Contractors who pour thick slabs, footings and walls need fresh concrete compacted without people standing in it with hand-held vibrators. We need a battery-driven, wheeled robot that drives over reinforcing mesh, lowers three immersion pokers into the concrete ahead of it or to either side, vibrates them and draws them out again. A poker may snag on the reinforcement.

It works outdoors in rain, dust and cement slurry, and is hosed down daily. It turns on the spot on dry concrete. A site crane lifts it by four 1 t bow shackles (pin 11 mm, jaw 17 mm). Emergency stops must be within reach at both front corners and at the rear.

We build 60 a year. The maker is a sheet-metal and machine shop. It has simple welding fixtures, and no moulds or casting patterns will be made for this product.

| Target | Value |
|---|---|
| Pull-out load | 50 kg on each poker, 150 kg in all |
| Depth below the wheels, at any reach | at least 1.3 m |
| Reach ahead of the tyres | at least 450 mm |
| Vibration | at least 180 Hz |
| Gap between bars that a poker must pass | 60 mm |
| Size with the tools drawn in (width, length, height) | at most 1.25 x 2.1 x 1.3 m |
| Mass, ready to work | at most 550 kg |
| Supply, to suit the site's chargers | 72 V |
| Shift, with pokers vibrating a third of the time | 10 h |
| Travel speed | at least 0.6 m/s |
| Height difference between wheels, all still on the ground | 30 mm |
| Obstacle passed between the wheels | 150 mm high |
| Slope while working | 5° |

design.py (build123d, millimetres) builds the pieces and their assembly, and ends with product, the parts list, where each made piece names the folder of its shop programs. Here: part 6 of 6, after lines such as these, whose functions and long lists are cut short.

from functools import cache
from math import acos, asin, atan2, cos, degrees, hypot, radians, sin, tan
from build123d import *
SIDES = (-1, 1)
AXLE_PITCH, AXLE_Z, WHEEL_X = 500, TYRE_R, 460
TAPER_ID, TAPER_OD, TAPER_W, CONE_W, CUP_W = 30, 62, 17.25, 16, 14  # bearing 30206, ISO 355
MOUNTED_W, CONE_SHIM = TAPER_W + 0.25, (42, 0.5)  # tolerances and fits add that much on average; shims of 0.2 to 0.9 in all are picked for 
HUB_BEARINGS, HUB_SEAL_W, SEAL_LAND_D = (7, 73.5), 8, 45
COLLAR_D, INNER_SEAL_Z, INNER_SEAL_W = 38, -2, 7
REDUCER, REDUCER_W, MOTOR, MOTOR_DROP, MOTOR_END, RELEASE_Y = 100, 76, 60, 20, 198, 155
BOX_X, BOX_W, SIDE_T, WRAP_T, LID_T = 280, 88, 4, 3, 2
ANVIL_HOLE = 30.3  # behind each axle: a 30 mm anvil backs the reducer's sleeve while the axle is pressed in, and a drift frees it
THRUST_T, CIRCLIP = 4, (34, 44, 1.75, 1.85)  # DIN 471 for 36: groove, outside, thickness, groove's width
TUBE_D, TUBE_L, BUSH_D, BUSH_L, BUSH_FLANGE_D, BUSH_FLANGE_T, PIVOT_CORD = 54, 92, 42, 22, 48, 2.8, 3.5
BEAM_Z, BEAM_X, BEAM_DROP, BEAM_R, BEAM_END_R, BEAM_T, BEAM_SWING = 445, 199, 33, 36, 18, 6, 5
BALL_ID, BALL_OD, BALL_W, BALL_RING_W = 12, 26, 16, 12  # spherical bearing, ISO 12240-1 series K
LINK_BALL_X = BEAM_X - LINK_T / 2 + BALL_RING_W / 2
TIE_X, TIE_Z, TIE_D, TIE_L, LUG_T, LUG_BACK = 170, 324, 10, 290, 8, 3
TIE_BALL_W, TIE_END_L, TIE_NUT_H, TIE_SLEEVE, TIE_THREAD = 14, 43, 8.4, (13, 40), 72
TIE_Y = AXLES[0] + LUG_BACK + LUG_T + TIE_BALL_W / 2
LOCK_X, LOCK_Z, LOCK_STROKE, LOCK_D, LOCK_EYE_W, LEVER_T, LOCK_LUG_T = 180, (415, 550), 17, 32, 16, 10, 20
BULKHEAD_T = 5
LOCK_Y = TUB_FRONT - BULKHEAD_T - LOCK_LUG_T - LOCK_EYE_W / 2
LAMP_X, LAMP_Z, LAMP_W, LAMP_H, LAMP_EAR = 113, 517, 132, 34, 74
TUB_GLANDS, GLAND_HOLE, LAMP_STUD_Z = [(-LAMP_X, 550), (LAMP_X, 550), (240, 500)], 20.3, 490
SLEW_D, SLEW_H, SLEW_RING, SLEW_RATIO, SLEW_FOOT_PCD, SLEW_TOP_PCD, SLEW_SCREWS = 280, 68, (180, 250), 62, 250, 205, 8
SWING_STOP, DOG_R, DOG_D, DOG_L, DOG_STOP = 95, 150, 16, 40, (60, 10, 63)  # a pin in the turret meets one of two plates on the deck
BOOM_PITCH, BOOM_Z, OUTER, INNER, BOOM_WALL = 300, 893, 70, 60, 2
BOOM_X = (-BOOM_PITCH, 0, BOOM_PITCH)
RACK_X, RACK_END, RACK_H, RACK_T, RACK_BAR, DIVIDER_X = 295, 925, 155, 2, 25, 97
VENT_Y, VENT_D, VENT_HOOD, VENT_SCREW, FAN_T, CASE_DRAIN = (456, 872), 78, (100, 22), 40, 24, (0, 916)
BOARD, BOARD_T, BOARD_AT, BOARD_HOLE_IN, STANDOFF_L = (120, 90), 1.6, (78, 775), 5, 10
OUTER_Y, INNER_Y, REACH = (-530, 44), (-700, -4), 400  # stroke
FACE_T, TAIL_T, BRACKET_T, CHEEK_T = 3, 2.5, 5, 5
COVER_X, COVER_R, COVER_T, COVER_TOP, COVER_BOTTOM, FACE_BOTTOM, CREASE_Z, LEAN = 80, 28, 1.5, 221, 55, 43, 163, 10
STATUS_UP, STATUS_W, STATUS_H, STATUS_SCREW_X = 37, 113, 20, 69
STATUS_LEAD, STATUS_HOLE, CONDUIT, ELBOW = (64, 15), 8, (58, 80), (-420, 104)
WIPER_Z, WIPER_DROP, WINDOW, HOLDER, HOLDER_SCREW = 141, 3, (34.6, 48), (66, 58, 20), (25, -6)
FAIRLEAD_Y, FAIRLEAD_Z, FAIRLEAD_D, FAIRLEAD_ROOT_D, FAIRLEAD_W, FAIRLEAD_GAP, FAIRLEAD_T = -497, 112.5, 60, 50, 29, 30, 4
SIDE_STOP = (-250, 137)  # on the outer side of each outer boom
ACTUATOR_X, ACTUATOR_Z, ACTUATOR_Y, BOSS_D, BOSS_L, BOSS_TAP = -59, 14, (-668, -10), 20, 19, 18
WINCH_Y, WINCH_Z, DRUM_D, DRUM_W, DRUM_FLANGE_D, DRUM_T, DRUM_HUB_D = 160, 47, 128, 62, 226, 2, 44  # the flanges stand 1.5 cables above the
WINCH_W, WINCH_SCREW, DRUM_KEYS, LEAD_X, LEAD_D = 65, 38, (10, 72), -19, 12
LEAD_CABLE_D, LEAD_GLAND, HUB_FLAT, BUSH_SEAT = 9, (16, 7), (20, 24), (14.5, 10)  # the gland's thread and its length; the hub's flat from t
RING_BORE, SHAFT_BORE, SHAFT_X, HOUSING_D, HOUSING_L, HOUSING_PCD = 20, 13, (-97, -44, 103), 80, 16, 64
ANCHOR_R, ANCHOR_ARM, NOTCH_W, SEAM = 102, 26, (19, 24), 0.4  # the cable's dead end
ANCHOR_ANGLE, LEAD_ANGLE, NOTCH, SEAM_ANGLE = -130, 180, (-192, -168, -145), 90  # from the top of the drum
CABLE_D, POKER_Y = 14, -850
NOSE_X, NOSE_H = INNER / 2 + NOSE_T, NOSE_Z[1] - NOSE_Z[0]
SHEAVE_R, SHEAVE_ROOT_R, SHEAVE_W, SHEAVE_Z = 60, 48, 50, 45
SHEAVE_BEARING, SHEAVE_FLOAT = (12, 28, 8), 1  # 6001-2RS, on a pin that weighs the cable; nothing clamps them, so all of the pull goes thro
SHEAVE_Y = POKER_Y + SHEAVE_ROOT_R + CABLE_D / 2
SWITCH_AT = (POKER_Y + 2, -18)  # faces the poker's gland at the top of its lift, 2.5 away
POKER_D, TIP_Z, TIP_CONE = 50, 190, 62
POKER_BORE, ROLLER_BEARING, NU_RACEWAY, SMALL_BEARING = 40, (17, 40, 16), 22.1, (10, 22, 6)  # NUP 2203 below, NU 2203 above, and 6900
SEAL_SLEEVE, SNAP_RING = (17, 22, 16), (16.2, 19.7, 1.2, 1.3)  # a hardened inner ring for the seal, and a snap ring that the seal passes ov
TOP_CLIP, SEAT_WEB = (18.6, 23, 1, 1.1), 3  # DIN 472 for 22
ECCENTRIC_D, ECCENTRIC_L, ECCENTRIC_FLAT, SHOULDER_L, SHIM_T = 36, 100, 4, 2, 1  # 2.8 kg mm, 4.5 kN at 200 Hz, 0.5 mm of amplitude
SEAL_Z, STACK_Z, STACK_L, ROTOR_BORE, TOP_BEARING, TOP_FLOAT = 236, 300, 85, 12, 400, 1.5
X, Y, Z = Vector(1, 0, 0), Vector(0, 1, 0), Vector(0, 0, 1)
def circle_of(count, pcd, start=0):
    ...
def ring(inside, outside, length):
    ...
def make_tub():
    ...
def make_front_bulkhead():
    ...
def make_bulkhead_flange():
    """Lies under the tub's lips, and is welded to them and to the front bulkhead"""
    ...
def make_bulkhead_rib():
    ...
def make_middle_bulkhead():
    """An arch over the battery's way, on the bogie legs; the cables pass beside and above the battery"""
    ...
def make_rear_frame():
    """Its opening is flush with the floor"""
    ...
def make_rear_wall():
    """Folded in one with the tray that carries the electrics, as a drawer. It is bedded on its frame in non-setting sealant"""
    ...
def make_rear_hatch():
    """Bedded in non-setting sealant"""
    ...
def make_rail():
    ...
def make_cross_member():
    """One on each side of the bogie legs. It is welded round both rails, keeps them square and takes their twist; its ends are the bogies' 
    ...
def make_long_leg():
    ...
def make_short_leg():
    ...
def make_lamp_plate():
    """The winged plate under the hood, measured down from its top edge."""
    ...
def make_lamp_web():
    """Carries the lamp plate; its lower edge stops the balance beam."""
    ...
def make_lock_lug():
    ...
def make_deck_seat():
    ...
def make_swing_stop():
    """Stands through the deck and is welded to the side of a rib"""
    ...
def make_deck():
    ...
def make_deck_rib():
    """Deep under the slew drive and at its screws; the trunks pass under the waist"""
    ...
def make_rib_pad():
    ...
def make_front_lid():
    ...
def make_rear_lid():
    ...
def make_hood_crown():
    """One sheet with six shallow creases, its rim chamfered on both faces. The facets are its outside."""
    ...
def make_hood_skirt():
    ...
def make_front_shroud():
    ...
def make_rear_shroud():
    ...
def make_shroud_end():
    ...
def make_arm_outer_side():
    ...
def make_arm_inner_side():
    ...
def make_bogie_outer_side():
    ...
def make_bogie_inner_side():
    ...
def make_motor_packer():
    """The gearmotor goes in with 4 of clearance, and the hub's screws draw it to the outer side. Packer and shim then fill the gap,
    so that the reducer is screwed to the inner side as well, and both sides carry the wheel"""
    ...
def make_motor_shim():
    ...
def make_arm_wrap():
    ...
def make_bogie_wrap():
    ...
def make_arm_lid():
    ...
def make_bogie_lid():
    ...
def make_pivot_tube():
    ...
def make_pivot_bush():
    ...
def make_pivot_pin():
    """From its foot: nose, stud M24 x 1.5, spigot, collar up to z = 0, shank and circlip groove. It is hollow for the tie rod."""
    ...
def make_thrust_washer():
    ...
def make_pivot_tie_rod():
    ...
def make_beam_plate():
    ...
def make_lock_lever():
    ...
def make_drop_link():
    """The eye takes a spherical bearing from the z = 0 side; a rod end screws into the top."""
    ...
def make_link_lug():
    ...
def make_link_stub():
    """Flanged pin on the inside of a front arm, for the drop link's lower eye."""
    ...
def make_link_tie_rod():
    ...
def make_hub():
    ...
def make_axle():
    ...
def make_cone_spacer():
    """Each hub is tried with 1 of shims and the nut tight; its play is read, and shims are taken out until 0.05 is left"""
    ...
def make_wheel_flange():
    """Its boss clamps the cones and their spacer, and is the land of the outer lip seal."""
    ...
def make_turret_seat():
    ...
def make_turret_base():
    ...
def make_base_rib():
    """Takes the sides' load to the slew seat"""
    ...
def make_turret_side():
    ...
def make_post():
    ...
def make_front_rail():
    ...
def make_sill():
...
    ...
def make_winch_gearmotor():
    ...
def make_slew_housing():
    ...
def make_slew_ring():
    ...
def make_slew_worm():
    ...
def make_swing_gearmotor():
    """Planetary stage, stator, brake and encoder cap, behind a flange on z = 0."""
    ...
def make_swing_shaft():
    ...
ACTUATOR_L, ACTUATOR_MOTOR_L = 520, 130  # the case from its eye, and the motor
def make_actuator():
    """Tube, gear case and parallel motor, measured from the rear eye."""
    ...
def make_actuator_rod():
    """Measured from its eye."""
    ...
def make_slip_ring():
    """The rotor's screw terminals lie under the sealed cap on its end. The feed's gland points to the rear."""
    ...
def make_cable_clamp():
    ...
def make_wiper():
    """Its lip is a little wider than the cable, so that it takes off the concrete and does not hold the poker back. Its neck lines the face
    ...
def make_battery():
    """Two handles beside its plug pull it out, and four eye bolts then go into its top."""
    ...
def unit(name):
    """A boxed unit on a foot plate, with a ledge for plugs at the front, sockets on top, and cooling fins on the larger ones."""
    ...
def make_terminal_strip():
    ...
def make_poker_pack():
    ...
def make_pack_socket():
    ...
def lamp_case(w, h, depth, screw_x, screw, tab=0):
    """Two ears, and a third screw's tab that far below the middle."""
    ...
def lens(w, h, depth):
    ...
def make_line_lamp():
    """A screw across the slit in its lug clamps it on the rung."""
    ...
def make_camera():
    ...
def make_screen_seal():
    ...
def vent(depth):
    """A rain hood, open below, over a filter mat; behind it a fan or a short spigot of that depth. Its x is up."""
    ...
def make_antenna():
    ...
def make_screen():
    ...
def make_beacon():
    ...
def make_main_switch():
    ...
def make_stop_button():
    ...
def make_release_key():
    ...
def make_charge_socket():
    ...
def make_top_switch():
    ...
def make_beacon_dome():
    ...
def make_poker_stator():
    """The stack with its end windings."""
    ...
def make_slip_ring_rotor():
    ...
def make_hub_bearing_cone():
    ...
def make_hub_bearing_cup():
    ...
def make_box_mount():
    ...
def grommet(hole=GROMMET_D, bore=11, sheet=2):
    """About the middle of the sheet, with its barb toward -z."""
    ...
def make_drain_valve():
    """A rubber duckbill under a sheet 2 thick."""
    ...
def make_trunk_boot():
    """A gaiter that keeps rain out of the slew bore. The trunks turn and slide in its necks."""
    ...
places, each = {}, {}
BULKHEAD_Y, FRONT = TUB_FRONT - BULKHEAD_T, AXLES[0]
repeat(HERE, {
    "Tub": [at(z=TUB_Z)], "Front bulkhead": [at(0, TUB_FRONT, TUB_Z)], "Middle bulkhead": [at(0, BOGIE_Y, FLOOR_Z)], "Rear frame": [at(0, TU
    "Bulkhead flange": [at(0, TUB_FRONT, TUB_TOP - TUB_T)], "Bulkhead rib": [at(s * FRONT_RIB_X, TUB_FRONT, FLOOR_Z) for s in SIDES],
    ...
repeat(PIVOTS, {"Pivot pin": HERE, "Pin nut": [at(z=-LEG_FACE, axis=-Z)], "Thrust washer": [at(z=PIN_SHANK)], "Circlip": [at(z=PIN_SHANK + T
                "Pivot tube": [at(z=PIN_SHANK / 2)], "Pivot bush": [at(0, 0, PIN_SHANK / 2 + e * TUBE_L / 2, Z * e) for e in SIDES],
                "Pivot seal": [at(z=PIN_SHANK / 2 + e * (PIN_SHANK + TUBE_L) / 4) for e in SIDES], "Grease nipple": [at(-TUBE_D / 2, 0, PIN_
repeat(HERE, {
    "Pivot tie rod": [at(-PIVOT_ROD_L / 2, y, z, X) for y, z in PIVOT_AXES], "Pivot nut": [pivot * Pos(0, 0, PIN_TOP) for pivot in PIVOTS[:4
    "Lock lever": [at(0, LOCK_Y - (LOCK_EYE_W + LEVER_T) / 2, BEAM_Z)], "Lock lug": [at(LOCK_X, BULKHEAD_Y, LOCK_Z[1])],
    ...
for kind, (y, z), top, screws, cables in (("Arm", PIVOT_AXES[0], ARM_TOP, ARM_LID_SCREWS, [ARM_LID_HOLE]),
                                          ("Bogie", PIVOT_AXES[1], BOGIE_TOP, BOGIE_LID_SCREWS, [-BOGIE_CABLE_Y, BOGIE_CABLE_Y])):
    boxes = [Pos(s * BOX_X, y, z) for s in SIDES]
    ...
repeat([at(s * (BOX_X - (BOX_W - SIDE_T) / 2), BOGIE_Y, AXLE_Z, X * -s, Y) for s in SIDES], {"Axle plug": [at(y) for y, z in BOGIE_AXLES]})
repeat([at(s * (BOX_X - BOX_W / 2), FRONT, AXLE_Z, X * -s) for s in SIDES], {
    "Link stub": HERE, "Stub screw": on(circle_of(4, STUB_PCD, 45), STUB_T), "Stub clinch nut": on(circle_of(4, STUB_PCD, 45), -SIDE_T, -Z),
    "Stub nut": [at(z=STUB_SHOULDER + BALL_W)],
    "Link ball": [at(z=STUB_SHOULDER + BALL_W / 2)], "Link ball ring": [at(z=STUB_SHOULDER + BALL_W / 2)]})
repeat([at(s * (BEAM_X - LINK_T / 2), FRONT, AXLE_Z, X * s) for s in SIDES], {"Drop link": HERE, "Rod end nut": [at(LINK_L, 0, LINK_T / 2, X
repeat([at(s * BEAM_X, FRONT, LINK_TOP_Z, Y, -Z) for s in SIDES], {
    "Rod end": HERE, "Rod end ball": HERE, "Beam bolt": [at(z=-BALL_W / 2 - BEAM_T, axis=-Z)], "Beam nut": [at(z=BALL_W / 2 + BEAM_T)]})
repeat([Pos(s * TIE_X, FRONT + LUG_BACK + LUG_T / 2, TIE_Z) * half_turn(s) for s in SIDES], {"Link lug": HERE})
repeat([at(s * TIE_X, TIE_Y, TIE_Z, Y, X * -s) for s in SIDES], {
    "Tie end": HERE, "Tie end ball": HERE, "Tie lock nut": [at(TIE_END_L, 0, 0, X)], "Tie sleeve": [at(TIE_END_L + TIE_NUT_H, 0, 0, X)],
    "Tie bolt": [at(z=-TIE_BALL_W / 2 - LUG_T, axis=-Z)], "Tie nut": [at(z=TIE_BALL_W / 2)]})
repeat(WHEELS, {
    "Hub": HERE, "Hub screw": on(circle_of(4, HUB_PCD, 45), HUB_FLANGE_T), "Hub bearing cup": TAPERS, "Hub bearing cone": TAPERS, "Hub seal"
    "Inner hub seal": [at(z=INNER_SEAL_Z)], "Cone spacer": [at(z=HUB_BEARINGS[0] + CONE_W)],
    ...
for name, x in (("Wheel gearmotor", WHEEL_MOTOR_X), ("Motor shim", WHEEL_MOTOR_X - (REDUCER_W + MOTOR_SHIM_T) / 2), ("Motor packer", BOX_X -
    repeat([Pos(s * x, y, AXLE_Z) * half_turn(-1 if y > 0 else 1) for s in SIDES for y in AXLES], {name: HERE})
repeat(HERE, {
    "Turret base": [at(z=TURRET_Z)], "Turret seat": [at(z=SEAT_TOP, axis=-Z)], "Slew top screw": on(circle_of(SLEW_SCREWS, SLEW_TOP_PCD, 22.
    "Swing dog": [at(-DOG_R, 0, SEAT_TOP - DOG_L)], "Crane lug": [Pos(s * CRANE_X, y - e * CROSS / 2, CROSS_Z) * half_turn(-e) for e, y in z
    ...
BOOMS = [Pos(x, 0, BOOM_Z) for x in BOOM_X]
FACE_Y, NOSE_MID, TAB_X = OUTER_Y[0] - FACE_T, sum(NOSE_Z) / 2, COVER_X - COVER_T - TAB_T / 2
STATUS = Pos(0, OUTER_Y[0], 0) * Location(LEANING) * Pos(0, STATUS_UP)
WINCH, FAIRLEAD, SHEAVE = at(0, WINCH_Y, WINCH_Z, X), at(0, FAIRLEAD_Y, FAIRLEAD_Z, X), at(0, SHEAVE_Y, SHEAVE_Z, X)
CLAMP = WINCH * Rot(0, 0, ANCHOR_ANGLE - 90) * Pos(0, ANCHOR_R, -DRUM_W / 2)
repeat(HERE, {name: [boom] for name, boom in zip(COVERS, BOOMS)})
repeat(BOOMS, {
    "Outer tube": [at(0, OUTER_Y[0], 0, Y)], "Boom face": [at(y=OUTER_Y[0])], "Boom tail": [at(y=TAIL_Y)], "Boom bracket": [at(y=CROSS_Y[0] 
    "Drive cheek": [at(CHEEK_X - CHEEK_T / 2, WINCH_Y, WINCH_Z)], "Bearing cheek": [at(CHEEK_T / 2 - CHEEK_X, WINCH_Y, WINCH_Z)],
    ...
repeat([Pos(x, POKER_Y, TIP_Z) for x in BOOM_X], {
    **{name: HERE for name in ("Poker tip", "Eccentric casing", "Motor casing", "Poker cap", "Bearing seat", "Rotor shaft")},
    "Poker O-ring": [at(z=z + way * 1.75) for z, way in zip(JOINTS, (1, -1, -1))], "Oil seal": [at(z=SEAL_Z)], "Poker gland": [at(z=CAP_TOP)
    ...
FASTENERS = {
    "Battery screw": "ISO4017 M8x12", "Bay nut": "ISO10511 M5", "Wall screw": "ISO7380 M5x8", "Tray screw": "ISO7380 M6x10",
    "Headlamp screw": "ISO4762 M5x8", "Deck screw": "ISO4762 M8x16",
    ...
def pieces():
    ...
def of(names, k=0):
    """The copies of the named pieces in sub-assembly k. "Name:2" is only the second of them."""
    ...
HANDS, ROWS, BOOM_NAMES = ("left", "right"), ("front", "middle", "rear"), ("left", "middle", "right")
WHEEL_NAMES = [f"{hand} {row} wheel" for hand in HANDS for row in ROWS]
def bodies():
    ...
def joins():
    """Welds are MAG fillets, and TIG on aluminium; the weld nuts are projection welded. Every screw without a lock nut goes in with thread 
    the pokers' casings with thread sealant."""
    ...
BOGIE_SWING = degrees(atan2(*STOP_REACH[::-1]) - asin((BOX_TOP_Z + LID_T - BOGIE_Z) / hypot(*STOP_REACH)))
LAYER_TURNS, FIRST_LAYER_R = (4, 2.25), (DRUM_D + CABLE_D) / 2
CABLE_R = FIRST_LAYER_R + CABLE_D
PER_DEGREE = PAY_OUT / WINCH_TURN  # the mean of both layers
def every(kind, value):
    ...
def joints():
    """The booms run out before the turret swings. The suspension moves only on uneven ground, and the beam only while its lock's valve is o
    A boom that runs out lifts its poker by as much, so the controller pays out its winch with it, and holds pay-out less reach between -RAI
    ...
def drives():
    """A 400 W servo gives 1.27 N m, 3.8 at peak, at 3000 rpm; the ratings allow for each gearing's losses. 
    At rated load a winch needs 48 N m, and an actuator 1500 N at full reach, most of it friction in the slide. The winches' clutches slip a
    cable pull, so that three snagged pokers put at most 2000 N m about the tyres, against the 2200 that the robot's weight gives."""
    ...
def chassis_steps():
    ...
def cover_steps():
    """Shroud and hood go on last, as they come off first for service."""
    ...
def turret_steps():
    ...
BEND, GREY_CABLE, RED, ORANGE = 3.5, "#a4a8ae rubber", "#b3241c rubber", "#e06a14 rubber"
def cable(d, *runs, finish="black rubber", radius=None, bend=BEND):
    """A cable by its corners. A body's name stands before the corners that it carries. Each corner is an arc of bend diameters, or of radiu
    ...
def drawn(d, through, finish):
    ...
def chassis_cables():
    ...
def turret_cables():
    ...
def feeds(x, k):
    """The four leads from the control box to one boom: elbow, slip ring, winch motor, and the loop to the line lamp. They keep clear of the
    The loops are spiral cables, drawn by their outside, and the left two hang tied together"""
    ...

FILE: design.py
def boom_cables(x, k):
    nose, drum, poker = (f"{BOOM_NAMES[k]} {part}" for part in ("nose", "drum", "poker"))
    boom, winch = Vector(x, 0, BOOM_Z), BOOMS[k] * WINCH
    near = lambda *points: [boom + Vector(point) for point in points]
    on_drum = lambda *points: [(winch * Pos(*point)).position for point in points]
    on_face = lambda *points: [(BOOMS[k] * STATUS * Pos(u, v - STATUS_UP, w)).position for u, v, w in points]
    inlet, (ey, ez), (cx, cz) = 10 - COVER_X, ELBOW, CONDUIT
    found = [cable(4, "turret", *near((inlet, ey, ez + 6), (64, ey, ez + 6), (64, -470, 165)),
                   *on_face((*STATUS_LEAD, -25), (*STATUS_LEAD, 22), (61, STATUS_UP + 7, 22), (61, STATUS_UP + 7, 3))),
             cable(6, "turret", *near((inlet, ey + 5, ez - 3), (-40, ey + 5, ez - 3), (ACTUATOR_X, -250, ACTUATOR_Z + 40), (ACTUATOR_X, ACTUATOR_Y[1] - 60 - ACTUATOR_MOTOR_L, ACTUATOR_Z + 40))),
             # A spiral cable, drawn by its outside
             cable(14, "turret", *near((inlet, ey - 3, ez - 3), (cx, ey - 3, cz), (cx, -600, cz), (cx + 6, -600, -50)),
                   nose, *near((cx + 6, -700, -50), (45, -700, 112), (45, -800, 112), (45, SWITCH_AT[0] + 3, SWITCH_AT[1] + 6))),
             cable(4, nose, *near((NOSE_X + 5, SHEAVE_Y - LOAD_PIN_HEAD[0] / 2, SHEAVE_Z), (45, SHEAVE_Y - 26, SHEAVE_Z)))]
    if k != 1:
        side = 42 * (k - 1)
        found.append(cable(5, "turret", *near((inlet, ey, ez), (side, ey, ez), (side, SIDE_STOP[0] - 10, SIDE_STOP[1]))))

    # The poker's cable: its two layers, the roller, the wiper, the sheave and the stop sleeve; then its dead end, lead and cores, which turn with the drum.
    edge, wraps = (DRUM_W - CABLE_D) / 2, []
    for turn in (-1 / 12, *(i / 8 for i in range(round(8 * sum(LAYER_TURNS)) + 1))):
        u = min(edge, edge * (max(turn, 0) / 1.75 - 1), edge - CABLE_D * (turn - LAYER_TURNS[0]))
        r, a = min(CABLE_R, max(FIRST_LAYER_R, FIRST_LAYER_R + 2 * CABLE_D * (turn - 3.5))), radians(360 * (turn - sum(LAYER_TURNS)))
        wraps.append(("turret", boom + Vector(u, WINCH_Y - r * sin(a), WINCH_Z + r * cos(a)), Vector(0, -cos(a), -sin(a))))
    wheel = SHEAVE_ROOT_R + CABLE_D / 2
    round_sheave = [(nose, boom + Vector(0, SHEAVE_Y - wheel * sin(a), SHEAVE_Z + wheel * cos(a)), Vector(0, -cos(a), -sin(a))) for a in map(radians, (8, 50, 90))]
    top, lip = Vector(0, FAIRLEAD_Y, FAIRLEAD_Z + (FAIRLEAD_ROOT_D + CABLE_D) / 2), Vector(0, FACE_Y - HOLDER[2] - 1, WIPER_Z - WIPER_DROP)
    wiper = [("turret", boom + top + Y * 20, -Y), ("turret", boom + top, -Y), ("turret", boom + lip, (lip - top).normalized())]
    found.append(drawn(CABLE_D, [*wraps, *wiper, *round_sheave, (poker, Vector(x, POKER_Y, TIP_Z + STOP_END), -Z)], GREY_CABLE))
    in_clamp = lambda u, v=0: (BOOMS[k] * CLAMP * Pos(u, v - ANCHOR_ARM, 8.5)).position
    in_poker = lambda *points: [Vector(x + px, POKER_Y + py, TIP_Z + z) for px, py, z in points]
    in_hub, corner = LEAD_WAY * (HUB_FLAT[0] - LEAD_GLAND[1]) + Z * LEAD_X, (ANCHOR_R - ANCHOR_ARM) / cos(radians(LEAD_ANGLE - ANCHOR_ANGLE))
    found += [cable(CABLE_D, drum, in_clamp(-14), in_clamp(12), finish=GREY_CABLE), cable(LEAD_CABLE_D, drum, in_clamp(10), *on_drum(LEAD_WAY * corner + Z * LEAD_X, in_hub), bend=3)]
    for u in (-3, 0, 3):  # under the slip ring's cap, each core turns back to its terminal on the far side
        aside, end, turn = Z.cross(LEAD_WAY) * u, Z * SHAFT_X[0], Z * (SHAFT_X[0] - 13 + u)
        lane = aside if u else LEAD_WAY * 3
        found += [cable(3, drum, *on_drum(in_hub + aside, lane + Z * LEAD_X, lane + turn, lane * -5 + turn, lane * -5 + end), finish=RED, bend=3),
                  cable(3, poker, *in_poker((u, 0, STOP_END), (u, 7, STOP_END - 23), (u, 0, MOTOR_TOP + MOTOR_SOCKET[1] + 16)), finish=RED)]
    found += [cable(3, poker, *in_poker((*point, MOTOR_TOP), (*point, STACK_Z + STACK_L + 10)), finish=RED) for point in circle_of(4, LEAD_PCD)]
    return found + feeds(x, k)


def cables():
    return chassis_cables() + turret_cables() + [lead for k, x in enumerate(BOOM_X) for lead in boom_cables(x, k)]


if __name__ == "__main__":
    assembly = Compound(children=[
        *[place * make_tub() for place in places["Tub"]],  # Tub
        *[place * make_front_bulkhead() for place in places["Front bulkhead"]],  # Front bulkhead
        *[place * make_bulkhead_flange() for place in places["Bulkhead flange"]],  # Bulkhead flange
        *[place * make_bulkhead_rib() for place in places["Bulkhead rib"]],  # Bulkhead rib
        *[place * make_middle_bulkhead() for place in places["Middle bulkhead"]],  # Middle bulkhead
        *[place * make_rear_frame() for place in places["Rear frame"]],  # Rear frame
        *[place * clinch_nut(5) for place in places["Frame clinch nut"]],  # Frame clinch nut
        *[place * make_rear_wall() for place in places["Rear wall"]],  # Rear wall
        *[place * fastener(FASTENERS["Wall screw"]) for place in places["Wall screw"]],  # Wall screw
        *[place * clinch_nut(6) for place in places["Tray clinch nut"]],  # Tray clinch nut
        *[place * fastener(FASTENERS["Tray screw"]) for place in places["Tray screw"]],  # Tray screw
        *[place * make_rear_hatch() for place in places["Rear hatch"]],  # Rear hatch
        *[place * clinch_nut(5) for place in places["Hatch clinch nut"]],  # Hatch clinch nut
        *[place * fastener(FASTENERS["Hatch screw"]) for place in places["Hatch screw"]],  # Hatch screw
        *[place * make_drain_valve() for place in places["Tub drain"]],  # Tub drain
        *[place * make_rail() for place in places["Rail"]],  # Rail
        *[place * make_cross_member() for place in places["Cross member"]],  # Cross member
        *[place * make_rail_plug() for place in places["Rail plug"]],  # Rail plug
        *[place * make_long_leg() for place in places["Long leg"]],  # Long leg
        *[place * make_short_leg() for place in places["Short leg"]],  # Short leg
        *[place * make_lamp_plate() for place in places["Lamp plate"]],  # Lamp plate
        *[place * make_lamp_web() for place in places["Lamp web"]],  # Lamp web
        *[place * weld_nut(8) for place in places["Lip weld nut"]],  # Lip weld nut
        *[place * grommet() for place in places["Floor grommet"]],  # Floor grommet
        *[place * gland(8) for place in places["Tub gland"]],  # Tub gland
        *[place * panel_nut(20) for place in places["Tub gland nut"]],  # Tub gland nut
        *[place * clinch_nut(5) for place in places["Tub clinch nut"]],  # Tub clinch nut
        *[place * make_battery() for place in places["Battery"]],  # Battery
        *[place * fastener(FASTENERS["Battery screw"]) for place in places["Battery screw"]],  # Battery screw
        *[place * unit("Junction box") for place in places["Junction box"]],  # Junction box
        *[place * unit("Converter") for place in places["Converter"]],  # Converter
        *[place * unit("Contactor") for place in places["Contactor"]],  # Contactor
        *[place * unit("Precharge unit") for place in places["Precharge unit"]],  # Precharge unit
        *[place * unit("Tilt sensor") for place in places["Tilt sensor"]],  # Tilt sensor
        *[place * unit("Fuse holder") for place in places["Fuse holder"]],  # Fuse holder
        *[place * unit("Servo driver") for place in places["Servo driver"]],  # Servo driver
        *[place * make_clinch_stud() for place in places["Bay stud"]],  # Bay stud
        *[place * fastener(FASTENERS["Bay nut"]) for place in places["Bay nut"]],  # Bay nut
        *[place * make_main_switch() for place in places["Main switch"]],  # Main switch
        *[place * make_charge_socket() for place in places["Charge socket"]],  # Charge socket
        *[place * make_stop_button() for place in places["Stop button"]],  # Stop button
        *[place * make_release_key() for place in places["Release key"]],  # Release key
        *[place * panel_nut(22) for place in places["Panel nut"]],  # Panel nut
        *[place * lamp_case(LAMP_W, LAMP_H, 26, LAMP_EAR, 5, LAMP_Z - LAMP_STUD_Z) for place in places["Headlamp"]],  # Headlamp
        *[place * lens(LAMP_W, LAMP_H, 6) for place in places["Headlamp lens"]],  # Headlamp lens
        *[place * fastener(FASTENERS["Headlamp screw"]) for place in places["Headlamp screw"]],  # Headlamp screw
        *[place * make_deck() for place in places["Deck"]],  # Deck
        *[place * fastener(FASTENERS["Deck screw"]) for place in places["Deck screw"]],  # Deck screw
        *[place * make_eye_bolt() for place in places["Lifting eye"]],  # Lifting eye
        *[place * make_deck_rib() for place in places["Deck rib"]],  # Deck rib
        *[place * make_deck_seat() for place in places["Deck seat"]],  # Deck seat
        *[place * make_swing_stop() for place in places["Swing stop"]],  # Swing stop
        *[place * make_rib_pad() for place in places["Rib pad"]],  # Rib pad
        *[place * fastener(FASTENERS["Rib screw"]) for place in places["Rib screw"]],  # Rib screw
        *[place * make_front_lid() for place in places["Front lid"]],  # Front lid
        *[place * make_rear_lid() for place in places["Rear lid"]],  # Rear lid
        *[place * fastener(FASTENERS["Tub lid screw"]) for place in places["Tub lid screw"]],  # Tub lid screw
        *[place * make_hood_crown() for place in places["Hood crown"]],  # Hood crown
        *[place * make_hood_skirt() for place in places["Hood skirt"]],  # Hood skirt
        *[place * fastener(FASTENERS["Hood screw"]) for place in places["Hood screw"]],  # Hood screw
        *[place * make_front_shroud() for place in places["Front shroud"]],  # Front shroud
        *[place * make_rear_shroud() for place in places["Rear shroud"]],  # Rear shroud
        *[place * make_shroud_end() for place in places["Shroud end"]],  # Shroud end
        *[place * fastener(FASTENERS["Shroud screw"]) for place in places["Shroud screw"]],  # Shroud screw
        *[place * make_slew_housing() for place in places["Slew housing"]],  # Slew housing
        *[place * make_slew_ring() for place in places["Slew ring"]],  # Slew ring
        *[place * make_slew_worm() for place in places["Slew worm"]],  # Slew worm
        *[place * fastener(FASTENERS["Slew foot screw"]) for place in places["Slew foot screw"]],  # Slew foot screw
        *[place * make_swing_gearmotor() for place in places["Swing gearmotor"]],  # Swing gearmotor
        *[place * make_swing_shaft() for place in places["Swing gearmotor shaft"]],  # Swing gearmotor shaft
        *[place * fastener(FASTENERS["Swing motor screw"]) for place in places["Swing motor screw"]],  # Swing motor screw
        *[place * make_pivot_pin() for place in places["Pivot pin"]],  # Pivot pin
        *[place * make_pin_nut() for place in places["Pin nut"]],  # Pin nut
        *[place * make_thrust_washer() for place in places["Thrust washer"]],  # Thrust washer
        *[place * circlip(*CIRCLIP) for place in places["Circlip"]],  # Circlip
        *[place * o_ring(BUSH_FLANGE_D, PIVOT_CORD) for place in places["Pivot seal"]],  # Pivot seal
        *[place * make_grease_nipple() for place in places["Grease nipple"]],  # Grease nipple
        *[place * make_pivot_tube() for place in places["Pivot tube"]],  # Pivot tube
        *[place * make_pivot_bush() for place in places["Pivot bush"]],  # Pivot bush
        *[place * make_pivot_tie_rod() for place in places["Pivot tie rod"]],  # Pivot tie rod
        *[place * fastener(FASTENERS["Pivot nut"]) for place in places["Pivot nut"]],  # Pivot nut
        *[place * make_beam_plate() for place in places["Beam plate"]],  # Beam plate
        *[place * make_lock_lever() for place in places["Lock lever"]],  # Lock lever
        *[place * make_lock_lug() for place in places["Lock lug"]],  # Lock lug
        *[place * make_lock_cylinder() for place in places["Lock cylinder"]],  # Lock cylinder
        *[place * make_lock_rod() for place in places["Lock rod"]],  # Lock rod
        *[place * make_shoulder_screw() for place in places["Lock screw"]],  # Lock screw
        *[place * grommet(GLAND_HOLE, 0, BULKHEAD_T) for place in places["Access plug"]],  # Access plug
        *[place * make_link_tie_rod() for place in places["Link tie rod"]],  # Link tie rod
        *[place * make_arm_wrap() for place in places["Arm wrap"]],  # Arm wrap
        *[place * fastener(FASTENERS["Arm lid screw"]) for place in places["Arm lid screw"]],  # Arm lid screw
        *[place * clinch_nut(6) for place in places["Arm clinch nut"]],  # Arm clinch nut
        *[place * make_arm_lid() for place in places["Arm lid"]],  # Arm lid
        *[place * grommet() for place in places["Arm grommet"]],  # Arm grommet
        *[place * make_arm_outer_side() for place in places["Arm outer side"]],  # Arm outer side
        *[place * make_arm_inner_side() for place in places["Arm inner side"]],  # Arm inner side
        *[place * make_bogie_wrap() for place in places["Bogie wrap"]],  # Bogie wrap
        *[place * fastener(FASTENERS["Bogie lid screw"]) for place in places["Bogie lid screw"]],  # Bogie lid screw
        *[place * clinch_nut(6) for place in places["Bogie clinch nut"]],  # Bogie clinch nut
        *[place * make_bogie_lid() for place in places["Bogie lid"]],  # Bogie lid
        *[place * grommet() for place in places["Bogie grommet"]],  # Bogie grommet
        *[place * make_bogie_outer_side() for place in places["Bogie outer side"]],  # Bogie outer side
        *[place * make_bogie_inner_side() for place in places["Bogie inner side"]],  # Bogie inner side
        *[place * grommet(ANVIL_HOLE, 0, SIDE_T) for place in places["Axle plug"]],  # Axle plug
        *[place * make_link_stub() for place in places["Link stub"]],  # Link stub
        *[place * fastener(FASTENERS["Stub screw"]) for place in places["Stub screw"]],  # Stub screw
        *[place * clinch_nut(5) for place in places["Stub clinch nut"]],  # Stub clinch nut
        *[place * fastener(FASTENERS["Stub nut"]) for place in places["Stub nut"]],  # Stub nut
        *[place * ball(BALL_ID, 22.2, BALL_W) for place in places["Link ball"]],  # Link ball
        *[place * make_ball_ring() for place in places["Link ball ring"]],  # Link ball ring
        *[place * make_drop_link() for place in places["Drop link"]],  # Drop link
        *[place * fastener(FASTENERS["Rod end nut"]) for place in places["Rod end nut"]],  # Rod end nut
        *[place * make_rod_end() for place in places["Rod end"]],  # Rod end
        *[place * ball(BALL_ID, 22.2, BALL_W) for place in places["Rod end ball"]],  # Rod end ball
        *[place * fastener(FASTENERS["Beam bolt"]) for place in places["Beam bolt"]],  # Beam bolt
        *[place * fastener(FASTENERS["Beam nut"]) for place in places["Beam nut"]],  # Beam nut
        *[place * make_link_lug() for place in places["Link lug"]],  # Link lug
        *[place * make_tie_end() for place in places["Tie end"]],  # Tie end
        *[place * ball(TIE_D, 19, TIE_BALL_W) for place in places["Tie end ball"]],  # Tie end ball
        *[place * fastener(FASTENERS["Tie lock nut"]) for place in places["Tie lock nut"]],  # Tie lock nut
        *[place * ring(TIE_D, *TIE_SLEEVE) for place in places["Tie sleeve"]],  # Tie sleeve
        *[place * fastener(FASTENERS["Tie bolt"]) for place in places["Tie bolt"]],  # Tie bolt
        *[place * fastener(FASTENERS["Tie nut"]) for place in places["Tie nut"]],  # Tie nut
        *[place * make_hub() for place in places["Hub"]],  # Hub
        *[place * fastener(FASTENERS["Hub screw"]) for place in places["Hub screw"]],  # Hub screw
        *[place * make_motor_packer() for place in places["Motor packer"]],  # Motor packer
        *[place * make_motor_shim() for place in places["Motor shim"]],  # Motor shim
        *[place * fastener(FASTENERS["Reducer screw"]) for place in places["Reducer screw"]],  # Reducer screw
        *[place * make_hub_bearing_cup() for place in places["Hub bearing cup"]],  # Hub bearing cup
        *[place * make_hub_bearing_cone() for place in places["Hub bearing cone"]],  # Hub bearing cone
        *[place * ring(SEAL_LAND_D, TAPER_OD, HUB_SEAL_W) for place in places["Hub seal"]],  # Hub seal
        *[place * ring(COLLAR_D, TAPER_OD, INNER_SEAL_W) for place in places["Inner hub seal"]],  # Inner hub seal
        *[place * make_cone_spacer() for place in places["Cone spacer"]],  # Cone spacer
        *[place * ring(TAPER_ID + 0.1, *CONE_SHIM) for place in places["Cone shim"]],  # Cone shim
        *[place * make_axle() for place in places["Axle"]],  # Axle
        *[place * key() for place in places["Axle key"]],  # Axle key
        *[place * make_wheel_flange() for place in places["Wheel flange"]],  # Wheel flange
        *[place * fastener(FASTENERS["Axle nut"]) for place in places["Axle nut"]],  # Axle nut
        *[place * hollow_output(REDUCER_W) for place in places["Wheel gearmotor output"]],  # Wheel gearmotor output
        *[place * make_tyre() for place in places["Tyre"]],  # Tyre
        *[place * make_rim() for place in places["Rim"]],  # Rim
        *[place * fastener(FASTENERS["Wheel bolt"]) for place in places["Wheel bolt"]],  # Wheel bolt
        *[place * make_wheel_gearmotor() for place in places["Wheel gearmotor"]],  # Wheel gearmotor
        *[place * make_turret_base() for place in places["Turret base"]],  # Turret base
        *[place * make_turret_seat() for place in places["Turret seat"]],  # Turret seat
        *[place * ring(0, DOG_D, DOG_L) for place in places["Swing dog"]],  # Swing dog
        *[place * fastener(FASTENERS["Slew top screw"]) for place in places["Slew top screw"]],  # Slew top screw
        *[place * make_base_rib() for place in places["Base rib"]],  # Base rib
        *[place * make_turret_side() for place in places["Turret side"]],  # Turret side
        *[place * make_post() for place in places["Post"]],  # Post
        *[place * make_front_rail() for place in places["Front rail"]],  # Front rail
        *[place * make_sill() for place in places["Sill"]],  # Sill
        *[place * make_brace() for place in places["Brace"]],  # Brace
        *[place * make_cross_beam() for place in places["Cross beam"]],  # Cross beam
        *[place * make_crane_lug() for place in places["Crane lug"]],  # Crane lug
        *[place * make_beam_sleeve() for place in places["Beam sleeve"]],  # Beam sleeve
        *[place * make_trunk_boot() for place in places["Trunk boot"]],  # Trunk boot
        *[place * make_rack_wall() for place in places["Rack wall"]],  # Rack wall
        *[place * make_rack_tray() for place in places["Rack tray"]],  # Rack tray
        *[place * make_rack_corner() for place in places["Rack corner"]],  # Rack corner
        *[place * fastener(FASTENERS["Rack screw"]) for place in places["Rack screw"]],  # Rack screw
        *[place * fastener(FASTENERS["Rack nut"]) for place in places["Rack nut"]],  # Rack nut
        *[place * grommet(STATUS_HOLE + 2, 6.4, RACK_T) for place in places["Camera grommet"]],  # Camera grommet
        *[place * make_rack_divider() for place in places["Rack divider"]],  # Rack divider
        *[place * make_rack_bar() for place in places["Rack bar"]],  # Rack bar
        *[place * make_rivet_nut() for place in places["Rivet nut"]],  # Rivet nut
        *[place * make_pack_socket() for place in places["Pack socket"]],  # Pack socket
        *[place * fastener(FASTENERS["Socket screw"]) for place in places["Socket screw"]],  # Socket screw
        *[place * clinch_nut(5) for place in places["Wall clinch nut"]],  # Wall clinch nut
        *[place * make_poker_pack() for place in places["Poker pack"]],  # Poker pack
        *[place * fastener(FASTENERS["Pack screw"]) for place in places["Pack screw"]],  # Pack screw
        *[place * make_camera() for place in places["Camera"]],  # Camera
        *[place * fastener(FASTENERS["Camera nut"]) for place in places["Camera nut"]],  # Camera nut
        *[place * make_box_mount() for place in places["Box mount"]],  # Box mount
        *[place * fastener(FASTENERS["Mount screw"]) for place in places["Mount screw"]],  # Mount screw
        *[place * make_control_box() for place in places["Control box"]],  # Control box
        *[place * make_gland_plate() for place in places["Gland plate"]],  # Gland plate
        *[place * make_stop_plate() for place in places["Stop plate"]],  # Stop plate
        *[place * clinch_nut(5) for place in places["Box clinch nut"]],  # Box clinch nut
        *[place * make_lid_ledge() for place in places["Lid ledge"]],  # Lid ledge
        *[place * make_lid_rivet_nut() for place in places["Lip rivet nut"]],  # Lip rivet nut
        *[place * make_lid_rivet_nut() for place in places["Ledge rivet nut"]],  # Ledge rivet nut
        *[place * make_lid_gasket() for place in places["Lid gasket"]],  # Lid gasket
        *[place * gland(12) for place in places["Box gland"]],  # Box gland
        *[place * gland(6) for place in places["Camera gland"]],  # Camera gland
        *[place * gland(18, 25) for place in places["Trunk gland"]],  # Trunk gland
        *[place * panel_nut(25) for place in places["Trunk gland nut"]],  # Trunk gland nut
        *[place * vent(FAN_T) for place in places["Filter fan"]],  # Filter fan
        *[place * vent(4) for place in places["Outlet filter"]],  # Outlet filter
        *[place * fastener(FASTENERS["Vent screw"]) for place in places["Vent screw"]],  # Vent screw
        *[place * make_drain_valve() for place in places["Box drain"]],  # Box drain
        *[place * panel_nut(20) for place in places["Box gland nut"]],  # Box gland nut
        *[place * make_terminal_strip() for place in places["Terminal strip"]],  # Terminal strip
        *[place * unit("Inverter") for place in places["Inverter"]],  # Inverter
        *[place * unit("Safety relay") for place in places["Safety relay"]],  # Safety relay
        *[place * fastener(FASTENERS["Unit screw"]) for place in places["Unit screw"]],  # Unit screw
        *[place * make_io_board() for place in places["IO board"]],  # IO board
        *[place * ring(3, 4.2, STANDOFF_L) for place in places["Board standoff"]],  # Board standoff
        *[place * fastener(FASTENERS["Board screw"]) for place in places["Board screw"]],  # Board screw
        *[place * make_control_lid() for place in places["Control lid"]],  # Control lid
        *[place * fastener(FASTENERS["Control lid screw"]) for place in places["Control lid screw"]],  # Control lid screw
        *[place * make_blind_nut() for place in places["Screen nut"]],  # Screen nut
        *[place * make_blind_nut() for place in places["Beacon nut"]],  # Beacon nut
        *[place * make_beacon_stand() for place in places["Beacon stand"]],  # Beacon stand
        *[place * make_stand_end() for place in places["Stand end"]],  # Stand end
        *[place * make_beacon() for place in places["Beacon"]],  # Beacon
        *[place * make_beacon_dome() for place in places["Beacon dome"]],  # Beacon dome
        *[place * fastener(FASTENERS["Beacon screw"]) for place in places["Beacon screw"]],  # Beacon screw
        *[place * make_screen() for place in places["Controller"]],  # Controller
        *[place * make_screen_seal() for place in places["Screen seal"]],  # Screen seal
        *[place * make_antenna() for place in places["Antenna"]],  # Antenna
        *[place * fastener(FASTENERS["Antenna nut"]) for place in places["Antenna nut"]],  # Antenna nut
        *[place * fastener(FASTENERS["Controller screw"]) for place in places["Controller screw"]],  # Controller screw
        *[place * make_outer_tube() for place in places["Outer tube"]],  # Outer tube
        *[place * make_boom_face() for place in places["Boom face"]],  # Boom face
        *[place * make_boom_tail() for place in places["Boom tail"]],  # Boom tail
        *[place * make_boom_bracket() for place in places["Boom bracket"]],  # Boom bracket
        *[place * make_drive_cheek() for place in places["Drive cheek"]],  # Drive cheek
        *[place * make_bearing_cheek() for place in places["Bearing cheek"]],  # Bearing cheek
        *[place * make_cover_tab() for place in places["Cover tab"]],  # Cover tab
        *[place * make_actuator_boss() for place in places["Actuator boss"]],  # Actuator boss
        *[place * make_rod_boss() for place in places["Rod boss"]],  # Rod boss

        *[place * clinch_nut(5) for place in places["Face clinch nut"]],  # Face clinch nut
        *[place * clinch_nut(4) for place in places["Status clinch nut"]],  # Status clinch nut
        *[place * fastener(FASTENERS["Bracket bolt"]) for place in places["Bracket bolt"]],  # Bracket bolt
        *[place * fastener(FASTENERS["Bracket nut"]) for place in places["Bracket nut"]],  # Bracket nut
        *[place * fastener(FASTENERS["Tail bolt"]) for place in places["Tail bolt"]],  # Tail bolt
        *[place * fastener(FASTENERS["Tail nut"]) for place in places["Tail nut"]],  # Tail nut
        *[place * make_boom_cover() for place in places["Boom cover"]],  # Boom cover
        *[place * make_left_boom_cover() for place in places["Left boom cover"]],  # Left boom cover
        *[place * make_right_boom_cover() for place in places["Right boom cover"]],  # Right boom cover
        *[place * fastener(FASTENERS["Cover screw"]) for place in places["Cover screw"]],  # Cover screw
        *[place * make_elbow() for place in places["Cover elbow"]],  # Cover elbow
        *[place * panel_nut(20) for place in places["Elbow nut"]],  # Elbow nut
        *[place * gland(CABLE_D) for place in places["Conduit gland"]],  # Conduit gland
        *[place * panel_nut(20) for place in places["Conduit nut"]],  # Conduit nut
        *[place * lamp_case(STATUS_W, STATUS_H, 6, STATUS_SCREW_X, 4) for place in places["Status lamp"]],  # Status lamp
        *[place * lens(STATUS_W, STATUS_H, 6) for place in places["Status lens"]],  # Status lens
        *[place * fastener(FASTENERS["Status screw"]) for place in places["Status screw"]],  # Status screw
        *[place * grommet(STATUS_HOLE, 4.4, FACE_T) for place in places["Status grommet"]],  # Status grommet
        *[place * make_wiper_holder() for place in places["Wiper holder"]],  # Wiper holder
        *[place * make_wiper() for place in places["Wiper"]],  # Wiper
        *[place * fastener(FASTENERS["Holder screw"]) for place in places["Holder screw"]],  # Holder screw
        *[place * make_fairlead_lug() for place in places["Fairlead lug"]],  # Fairlead lug
        *[place * make_fairlead_roller() for place in places["Fairlead roller"]],  # Fairlead roller
        *[place * make_fairlead_sleeve() for place in places["Fairlead sleeve"]],  # Fairlead sleeve
        *[place * fastener(FASTENERS["Fairlead bolt"]) for place in places["Fairlead bolt"]],  # Fairlead bolt
        *[place * fastener(FASTENERS["Fairlead nut"]) for place in places["Fairlead nut"]],  # Fairlead nut
        *[place * make_slide_collar() for place in places["Slide collar"]],  # Slide collar
        *[place * make_slide_head() for place in places["Slide head"]],  # Slide head
        *[place * make_head_flange() for place in places["Head flange"]],  # Head flange
        *[place * make_collar_plate() for place in places["Collar plate"]],  # Collar plate
        *[place * make_pad_shim() for place in places["Pad shim"]],  # Pad shim
        *[place * make_scraper() for place in places["Scraper"]],  # Scraper
        *[place * make_wear_pad() for place in places["Wear pad"]],  # Wear pad
        *[place * fastener(FASTENERS["Collar screw"]) for place in places["Collar screw"]],  # Collar screw
        *[place * make_inner_tube() for place in places["Inner tube"]],  # Inner tube
        *[place * make_slider() for place in places["Slider"]],  # Slider
        *[place * ring(0, 6, INNER) for place in places["Slider pin"]],  # Slider pin
        *[place * make_actuator() for place in places["Actuator"]],  # Actuator
        *[place * make_actuator_rod() for place in places["Actuator rod"]],  # Actuator rod
        *[place * fastener(FASTENERS["Rod eye screw"]) for place in places["Rod eye screw"]],  # Rod eye screw
        *[place * fastener(FASTENERS["Rear eye screw"]) for place in places["Rear eye screw"]],  # Rear eye screw
        *[place * make_drum_barrel() for place in places["Drum barrel"]],  # Drum barrel
        *[place * make_drum_flange() for place in places["Drum flange"]],  # Drum flange
        *[place * make_drum_hub() for place in places["Drum hub"]],  # Drum hub
        *[place * make_drum_shaft() for place in places["Drum shaft"]],  # Drum shaft
        *[place * key() for place in places["Drum key"]],  # Drum key
        *[place * fastener(FASTENERS["Drum set screw"]) for place in places["Drum set screw"]],  # Drum set screw
        *[place * weld_nut(6) for place in places["Anchor weld nut"]],  # Anchor weld nut
        *[place * make_cable_clamp() for place in places["Cable clamp"]],  # Cable clamp
        *[place * fastener(FASTENERS["Clamp screw"]) for place in places["Clamp screw"]],  # Clamp screw
        *[place * make_drum_gland() for place in places["Drum gland"]],  # Drum gland
        *[place * make_lead_bush() for place in places["Lead bush"]],  # Lead bush
        *[place * make_bearing_housing() for place in places["Bearing housing"]],  # Bearing housing
        *[place * outer_ring(RING_BORE, 42, 12) for place in places["Drum bearing outer"]],  # Drum bearing outer
        *[place * inner_ring(RING_BORE, 42, 12) for place in places["Drum bearing inner"]],  # Drum bearing inner
        *[place * make_slip_ring() for place in places["Slip ring"]],  # Slip ring
        *[place * make_slip_ring_rotor() for place in places["Slip ring rotor"]],  # Slip ring rotor
        *[place * fastener(FASTENERS["Housing screw"]) for place in places["Housing screw"]],  # Housing screw
        *[place * make_winch_gearmotor() for place in places["Winch gearmotor"]],  # Winch gearmotor
        *[place * hollow_output(WINCH_W) for place in places["Winch gearmotor output"]],  # Winch gearmotor output
        *[place * fastener(FASTENERS["Winch screw"]) for place in places["Winch screw"]],  # Winch screw
        *[place * make_guard_band() for place in places["Guard band"]],  # Guard band
        *[place * make_guard_plate() for place in places["Guard plate"]],  # Guard plate
        *[place * fastener(FASTENERS["Guard screw"]) for place in places["Guard screw"]],  # Guard screw
        *[place * make_left_nose_cheek() for place in places["Left nose cheek"]],  # Left nose cheek
        *[place * make_right_nose_cheek() for place in places["Right nose cheek"]],  # Right nose cheek
        *[place * make_nose_front() for place in places["Nose front"]],  # Nose front
        *[place * make_nose_cover() for place in places["Nose cover"]],  # Nose cover
        *[place * fastener(FASTENERS["Nose screw"]) for place in places["Nose screw"]],  # Nose screw
        *[place * make_sheave() for place in places["Sheave"]],  # Sheave
        *[place * make_sheave_sleeve() for place in places["Sheave sleeve"]],  # Sheave sleeve
        *[place * make_load_pin() for place in places["Load pin"]],  # Load pin
        *[place * make_pin_keeper() for place in places["Pin keeper"]],  # Pin keeper
        *[place * fastener(FASTENERS["Keeper screw"]) for place in places["Keeper screw"]],  # Keeper screw
        *[place * clinch_nut(5) for place in places["Keeper clinch nut"]],  # Keeper clinch nut
        *[place * outer_ring(*SHEAVE_BEARING) for place in places["Sheave bearing outer"]],  # Sheave bearing outer
        *[place * inner_ring(*SHEAVE_BEARING) for place in places["Sheave bearing inner"]],  # Sheave bearing inner
        *[place * make_sheave_spacer() for place in places["Sheave spacer"]],  # Sheave spacer
        *[place * clinch_nut(6) for place in places["Nose clinch nut"]],  # Nose clinch nut
        *[place * make_top_switch() for place in places["Top switch"]],  # Top switch
        *[place * fastener(FASTENERS["Switch nut"]) for place in places["Switch nut"]],  # Switch nut
        *[place * make_left_guide_bar() for place in places["Left guide bar"]],  # Left guide bar
        *[place * make_right_guide_bar() for place in places["Right guide bar"]],  # Right guide bar
        *[place * fastener(FASTENERS["Guide screw"]) for place in places["Guide screw"]],  # Guide screw
        *[place * make_shoe() for place in places["Shoe"]],  # Shoe
        *[place * make_shoe_bell() for place in places["Shoe bell"]],  # Shoe bell
        *[place * make_shoe_lug() for place in places["Shoe lug"]],  # Shoe lug
        *[place * make_rub_bar() for place in places["Rub bar"]],  # Rub bar
        *[place * make_shoe_roller() for place in places["Shoe roller"]],  # Shoe roller
        *[place * fastener(FASTENERS["Roller bolt"]) for place in places["Roller bolt"]],  # Roller bolt
        *[place * fastener(FASTENERS["Roller nut"]) for place in places["Roller nut"]],  # Roller nut
        *[place * make_rung() for place in places["Lamp rung"]],  # Lamp rung
        *[place * make_rung() for place in places["Middle rung"]],  # Middle rung
        *[place * make_rung() for place in places["Lower rung"]],  # Lower rung
        *[place * fastener(FASTENERS["Rung screw"]) for place in places["Rung screw"]],  # Rung screw
        *[place * make_line_lamp() for place in places["Line lamp"]],  # Line lamp
        *[place * lens(34, 34, 4) for place in places["Line lamp lens"]],  # Line lamp lens
        *[place * make_lamp_clamp_bar() for place in places["Lamp clamp bar"]],  # Lamp clamp bar
        *[place * fastener(FASTENERS["Lamp clamp screw"]) for place in places["Lamp clamp screw"]],  # Lamp clamp screw
        *[place * make_poker_tip() for place in places["Poker tip"]],  # Poker tip
        *[place * make_eccentric_casing() for place in places["Eccentric casing"]],  # Eccentric casing
        *[place * make_motor_casing() for place in places["Motor casing"]],  # Motor casing
        *[place * make_poker_cap() for place in places["Poker cap"]],  # Poker cap
        *[place * make_bearing_seat() for place in places["Bearing seat"]],  # Bearing seat
        *[place * make_rotor_shaft() for place in places["Rotor shaft"]],  # Rotor shaft
        *[place * o_ring(GROOVE_D, 2) for place in places["Poker O-ring"]],  # Poker O-ring
        *[place * ring(*OIL_SEAL) for place in places["Oil seal"]],  # Oil seal
        *[place * make_poker_gland() for place in places["Poker gland"]],  # Poker gland
        *[place * outer_ring(*ROLLER_BEARING) for place in places["Main bearing outer"]],  # Main bearing outer
        *[place * inner_ring(*ROLLER_BEARING) for place in places["Main bearing inner"]],  # Main bearing inner
        *[place * outer_ring(*ROLLER_BEARING, NU_RACEWAY) for place in places["Upper bearing outer"]],  # Upper bearing outer
        *[place * inner_ring(*ROLLER_BEARING, NU_RACEWAY) for place in places["Upper bearing inner"]],  # Upper bearing inner
        *[place * ring(*SEAL_SLEEVE) for place in places["Seal sleeve"]],  # Seal sleeve
        *[place * circlip(*SNAP_RING) for place in places["Snap ring"]],  # Snap ring
        *[place * circlip(*TOP_CLIP) for place in places["Top circlip"]],  # Top circlip
        *[place * outer_ring(*SMALL_BEARING) for place in places["Top bearing outer"]],  # Top bearing outer
        *[place * inner_ring(*SMALL_BEARING) for place in places["Top bearing inner"]],  # Top bearing inner
        *[place * ring(ROLLER_BEARING[0] + 0.1, 24, SHIM_T) for place in places["Shim"]],  # Shim
        *[place * fastener(FASTENERS["Rotor nut"]) for place in places["Rotor nut"]],  # Rotor nut
        *[place * make_poker_stator() for place in places["Poker stator"]],  # Poker stator
        *[place * ring(ROTOR_BORE, 21.4, STACK_L) for place in places["Poker rotor"]],  # Poker rotor
        *[place * ring(*CORE_SLEEVE) for place in places["Core sleeve"]],  # Core sleeve
        *[place * make_motor_socket() for place in places["Motor socket"]],  # Motor socket
        *[place * make_motor_plug() for place in places["Motor plug"]],  # Motor plug
        *[place * ring(CABLE_D + 0.2, 26, STOP_L) for place in places["Cable stop"]],  # Cable stop
    ])

    product = {
        "name": "Six-wheeled three-poker concrete vibrating robot",
        "yearly": 60,
        "pieces": pieces(),
        "bodies": bodies(),
        "joins": joins(),
        "joints": joints(),
        "stops": [*({"joint": "balance", "at": e * BEAM_SWING, "between": ["Beam plate-1", f"Lamp web-{n}"]} for e, n in ((1, 1), (-1, 2))),
                  *({"joint": f"{hand} bogie", "at": e * BOGIE_SWING, "between": [f"Bogie lid-{s + 1}", f"Cross member-{n}"]} for s, hand in enumerate(HANDS) for e, n in ((-1, 1), (1, 2))),
                  *({"joint": f"{boom} reach", "at": end, "between": of("Actuator rod, Actuator", k)} for k, boom in enumerate(BOOM_NAMES) for end in (0, REACH))],
        "loops": [*({"between": [f"{hand} link", f"{hand} arm"], "type": "ball", "at": [s * LINK_BALL_X, FRONT, AXLE_Z], "axis": [1, 0, 0]} for s, hand in zip(SIDES, HANDS)),
                  {"between": ["link tie", "right link"], "type": "ball", "at": [TIE_X, TIE_Y, TIE_Z], "axis": [0, 1, 0]},
                  {"between": ["lock rod", "balance beam"], "at": [LOCK_X, LOCK_Y, LOCK_Z[0]], "axis": [0, 1, 0]}],
        "couples": [{"follows": "swing worm", "drive": "swing", "ratio": SLEW_RATIO, "between": ["Slew worm-1", "Slew ring-1"], "unit": True},
                    *({"follows": f"{boom} lift", "drive": f"{boom} winch", "ratio": PER_DEGREE, "drum": f"Drum flange-{2 * k + 1}"} for k, boom in enumerate(BOOM_NAMES))],
        "drives": drives(),
        "tools": [{"on": f"Poker tip-{k + 1}", "at": [x, POKER_Y, TIP_Z], "payload_kg": 50} for k, x in enumerate(BOOM_X)],  # the rated 150 kg, shared
        "carries": [{"on": [f"Sheave-{k + 1}" for k in range(3)], "newtons": 1470}],
        "rolls": {"along": [0, -1, 0], "wheels": [[wheel, f"Tyre-{k + 1}"] for k, wheel in enumerate(WHEEL_NAMES)]},
        "digs": [copy for k in range(3) for copy in of("Poker tip, Eccentric casing, Motor casing, Poker cap", k)],
        # Rails
        #   72 V traction, 125 A: battery, fuse, main switch, two-pole contactor (10 mm cores, 25 mm2), then the four drivers in the tub.
        #   The precharge unit lies across both poles of the contactor, which closes only when the drivers stand at 90 % of the battery's voltage.
        #   72 V winches, 63 A for 51 at peak: contactor, junction box with its fuse, power trunk (2 x 10 mm2), terminal strip, the two drivers in the control box.
        #   24 V, 25 A, of which 21 are drawn: converter, fed ahead of the contactor; junction box, with 5 A for the tub's drivers, their brakes and the tilt sensor, and 3 A each
        #   for the precharge unit and the beam lock; power trunk (2 x 4 mm2); the strip's fuses: 6 A for each actuator and for the IO board, 2 A each for controller, safety relay,
        #   winch drivers and fans, 1 A each for the cameras and for the three noses' sensors.
        #   The control trunk (18 x 0.75 mm2 and a screened pair) carries CAN, both torque-off channels, the chassis buttons' two channels, the contactor's coil and mirror contact, and the headlamps.
        #   72 V poker, 3 x 20 A: each pack, through its own fuse and contactor, socket and strip to its inverter, which gives 48 V three-phase.
        #   The pack's lead also holds the two pilot cores of that contactor's coil, so the main switch leaves the packs dead too.
        # Loads
        #   Six wheel motors and the swing motor, 17 A at peak, with brakes and encoders: the tub's drivers, one hybrid cable each.
        #   Three winch motors with brakes and encoders: the box's drivers, by the strip and one hybrid cable each.
        #   Three poker motors and their thermal switches: inverter, strip, slip ring, the drum's shaft, the grey cable, the plug in the cap.
        #   Three actuators, 4 A, with their own drivers and encoders: 24 V through the safety relay, and CAN, by each boom's elbow.
        #   Status lamps, top switches and load pins: IO board, by the elbow; switch and pin then by the spiral cable. Line lamps: IO board, by the slack loops.
        #   Beam lock: switched in the junction box with the wheels' brakes. Headlamps: IO board, by the control trunk. Beacon: IO board.
        #   Four cameras: controller. Two fans: strip. One antenna each for controller and safety relay.
        # Stops
        #   The six buttons, two by their booms' elbows and the chassis's three by the junction box and the control trunk, and the radio stop
        #   are in the safety relay's two channels. It drops the traction contactor and the packs'
        #   contactors, takes the torque off every driver and inverter, which sets the spring brakes and shuts the beam lock, and cuts the actuators' 24 V.
        #   A load pin stops its winch under 15 N of cable pull (the poker has landed), by the IO board. Over 600 N (it has snagged) its two switched outputs, by elbow and strip,
        #   open the safety relay's second circuit, which takes the torque off the winches' drivers and sets their brakes. The release key bridges that circuit while it is held,
        #   and the controller then only pays out. A top switch stops the winch's hoisting and the
        #   boom's running out; the tilt sensor stops hoisting, reach and swing when the chassis leans 1 degree more than when it stopped.
        "cables": cables(),
        "order": chassis_steps() + turret_steps() + cover_steps(),
        "show": [{"light": True, "seconds": 0.3},
                 {"move": {"roll": 500, **every("reach", 250), **every("winch", 150 / PER_DEGREE)}, "seconds": 1.2},
                 {"move": {"swing": 45}, "seconds": 1},
                 {"move": every("winch", 800 / PER_DEGREE), "seconds": 1},
                 {"move": every("eccentric", 3600), "seconds": 0.8, "steady": True},
                 {"move": every("winch", 150 / PER_DEGREE), "seconds": 1},
                 {"move": {"swing": 0}, "seconds": 0.8},
                 {"move": every("reach", 0) | every("winch", 0), "seconds": 0.6}],
        "spec": {"grams": 418000, "size": [1180, 1910, 1180], "volts": 72, "run_hours": 10},
    }
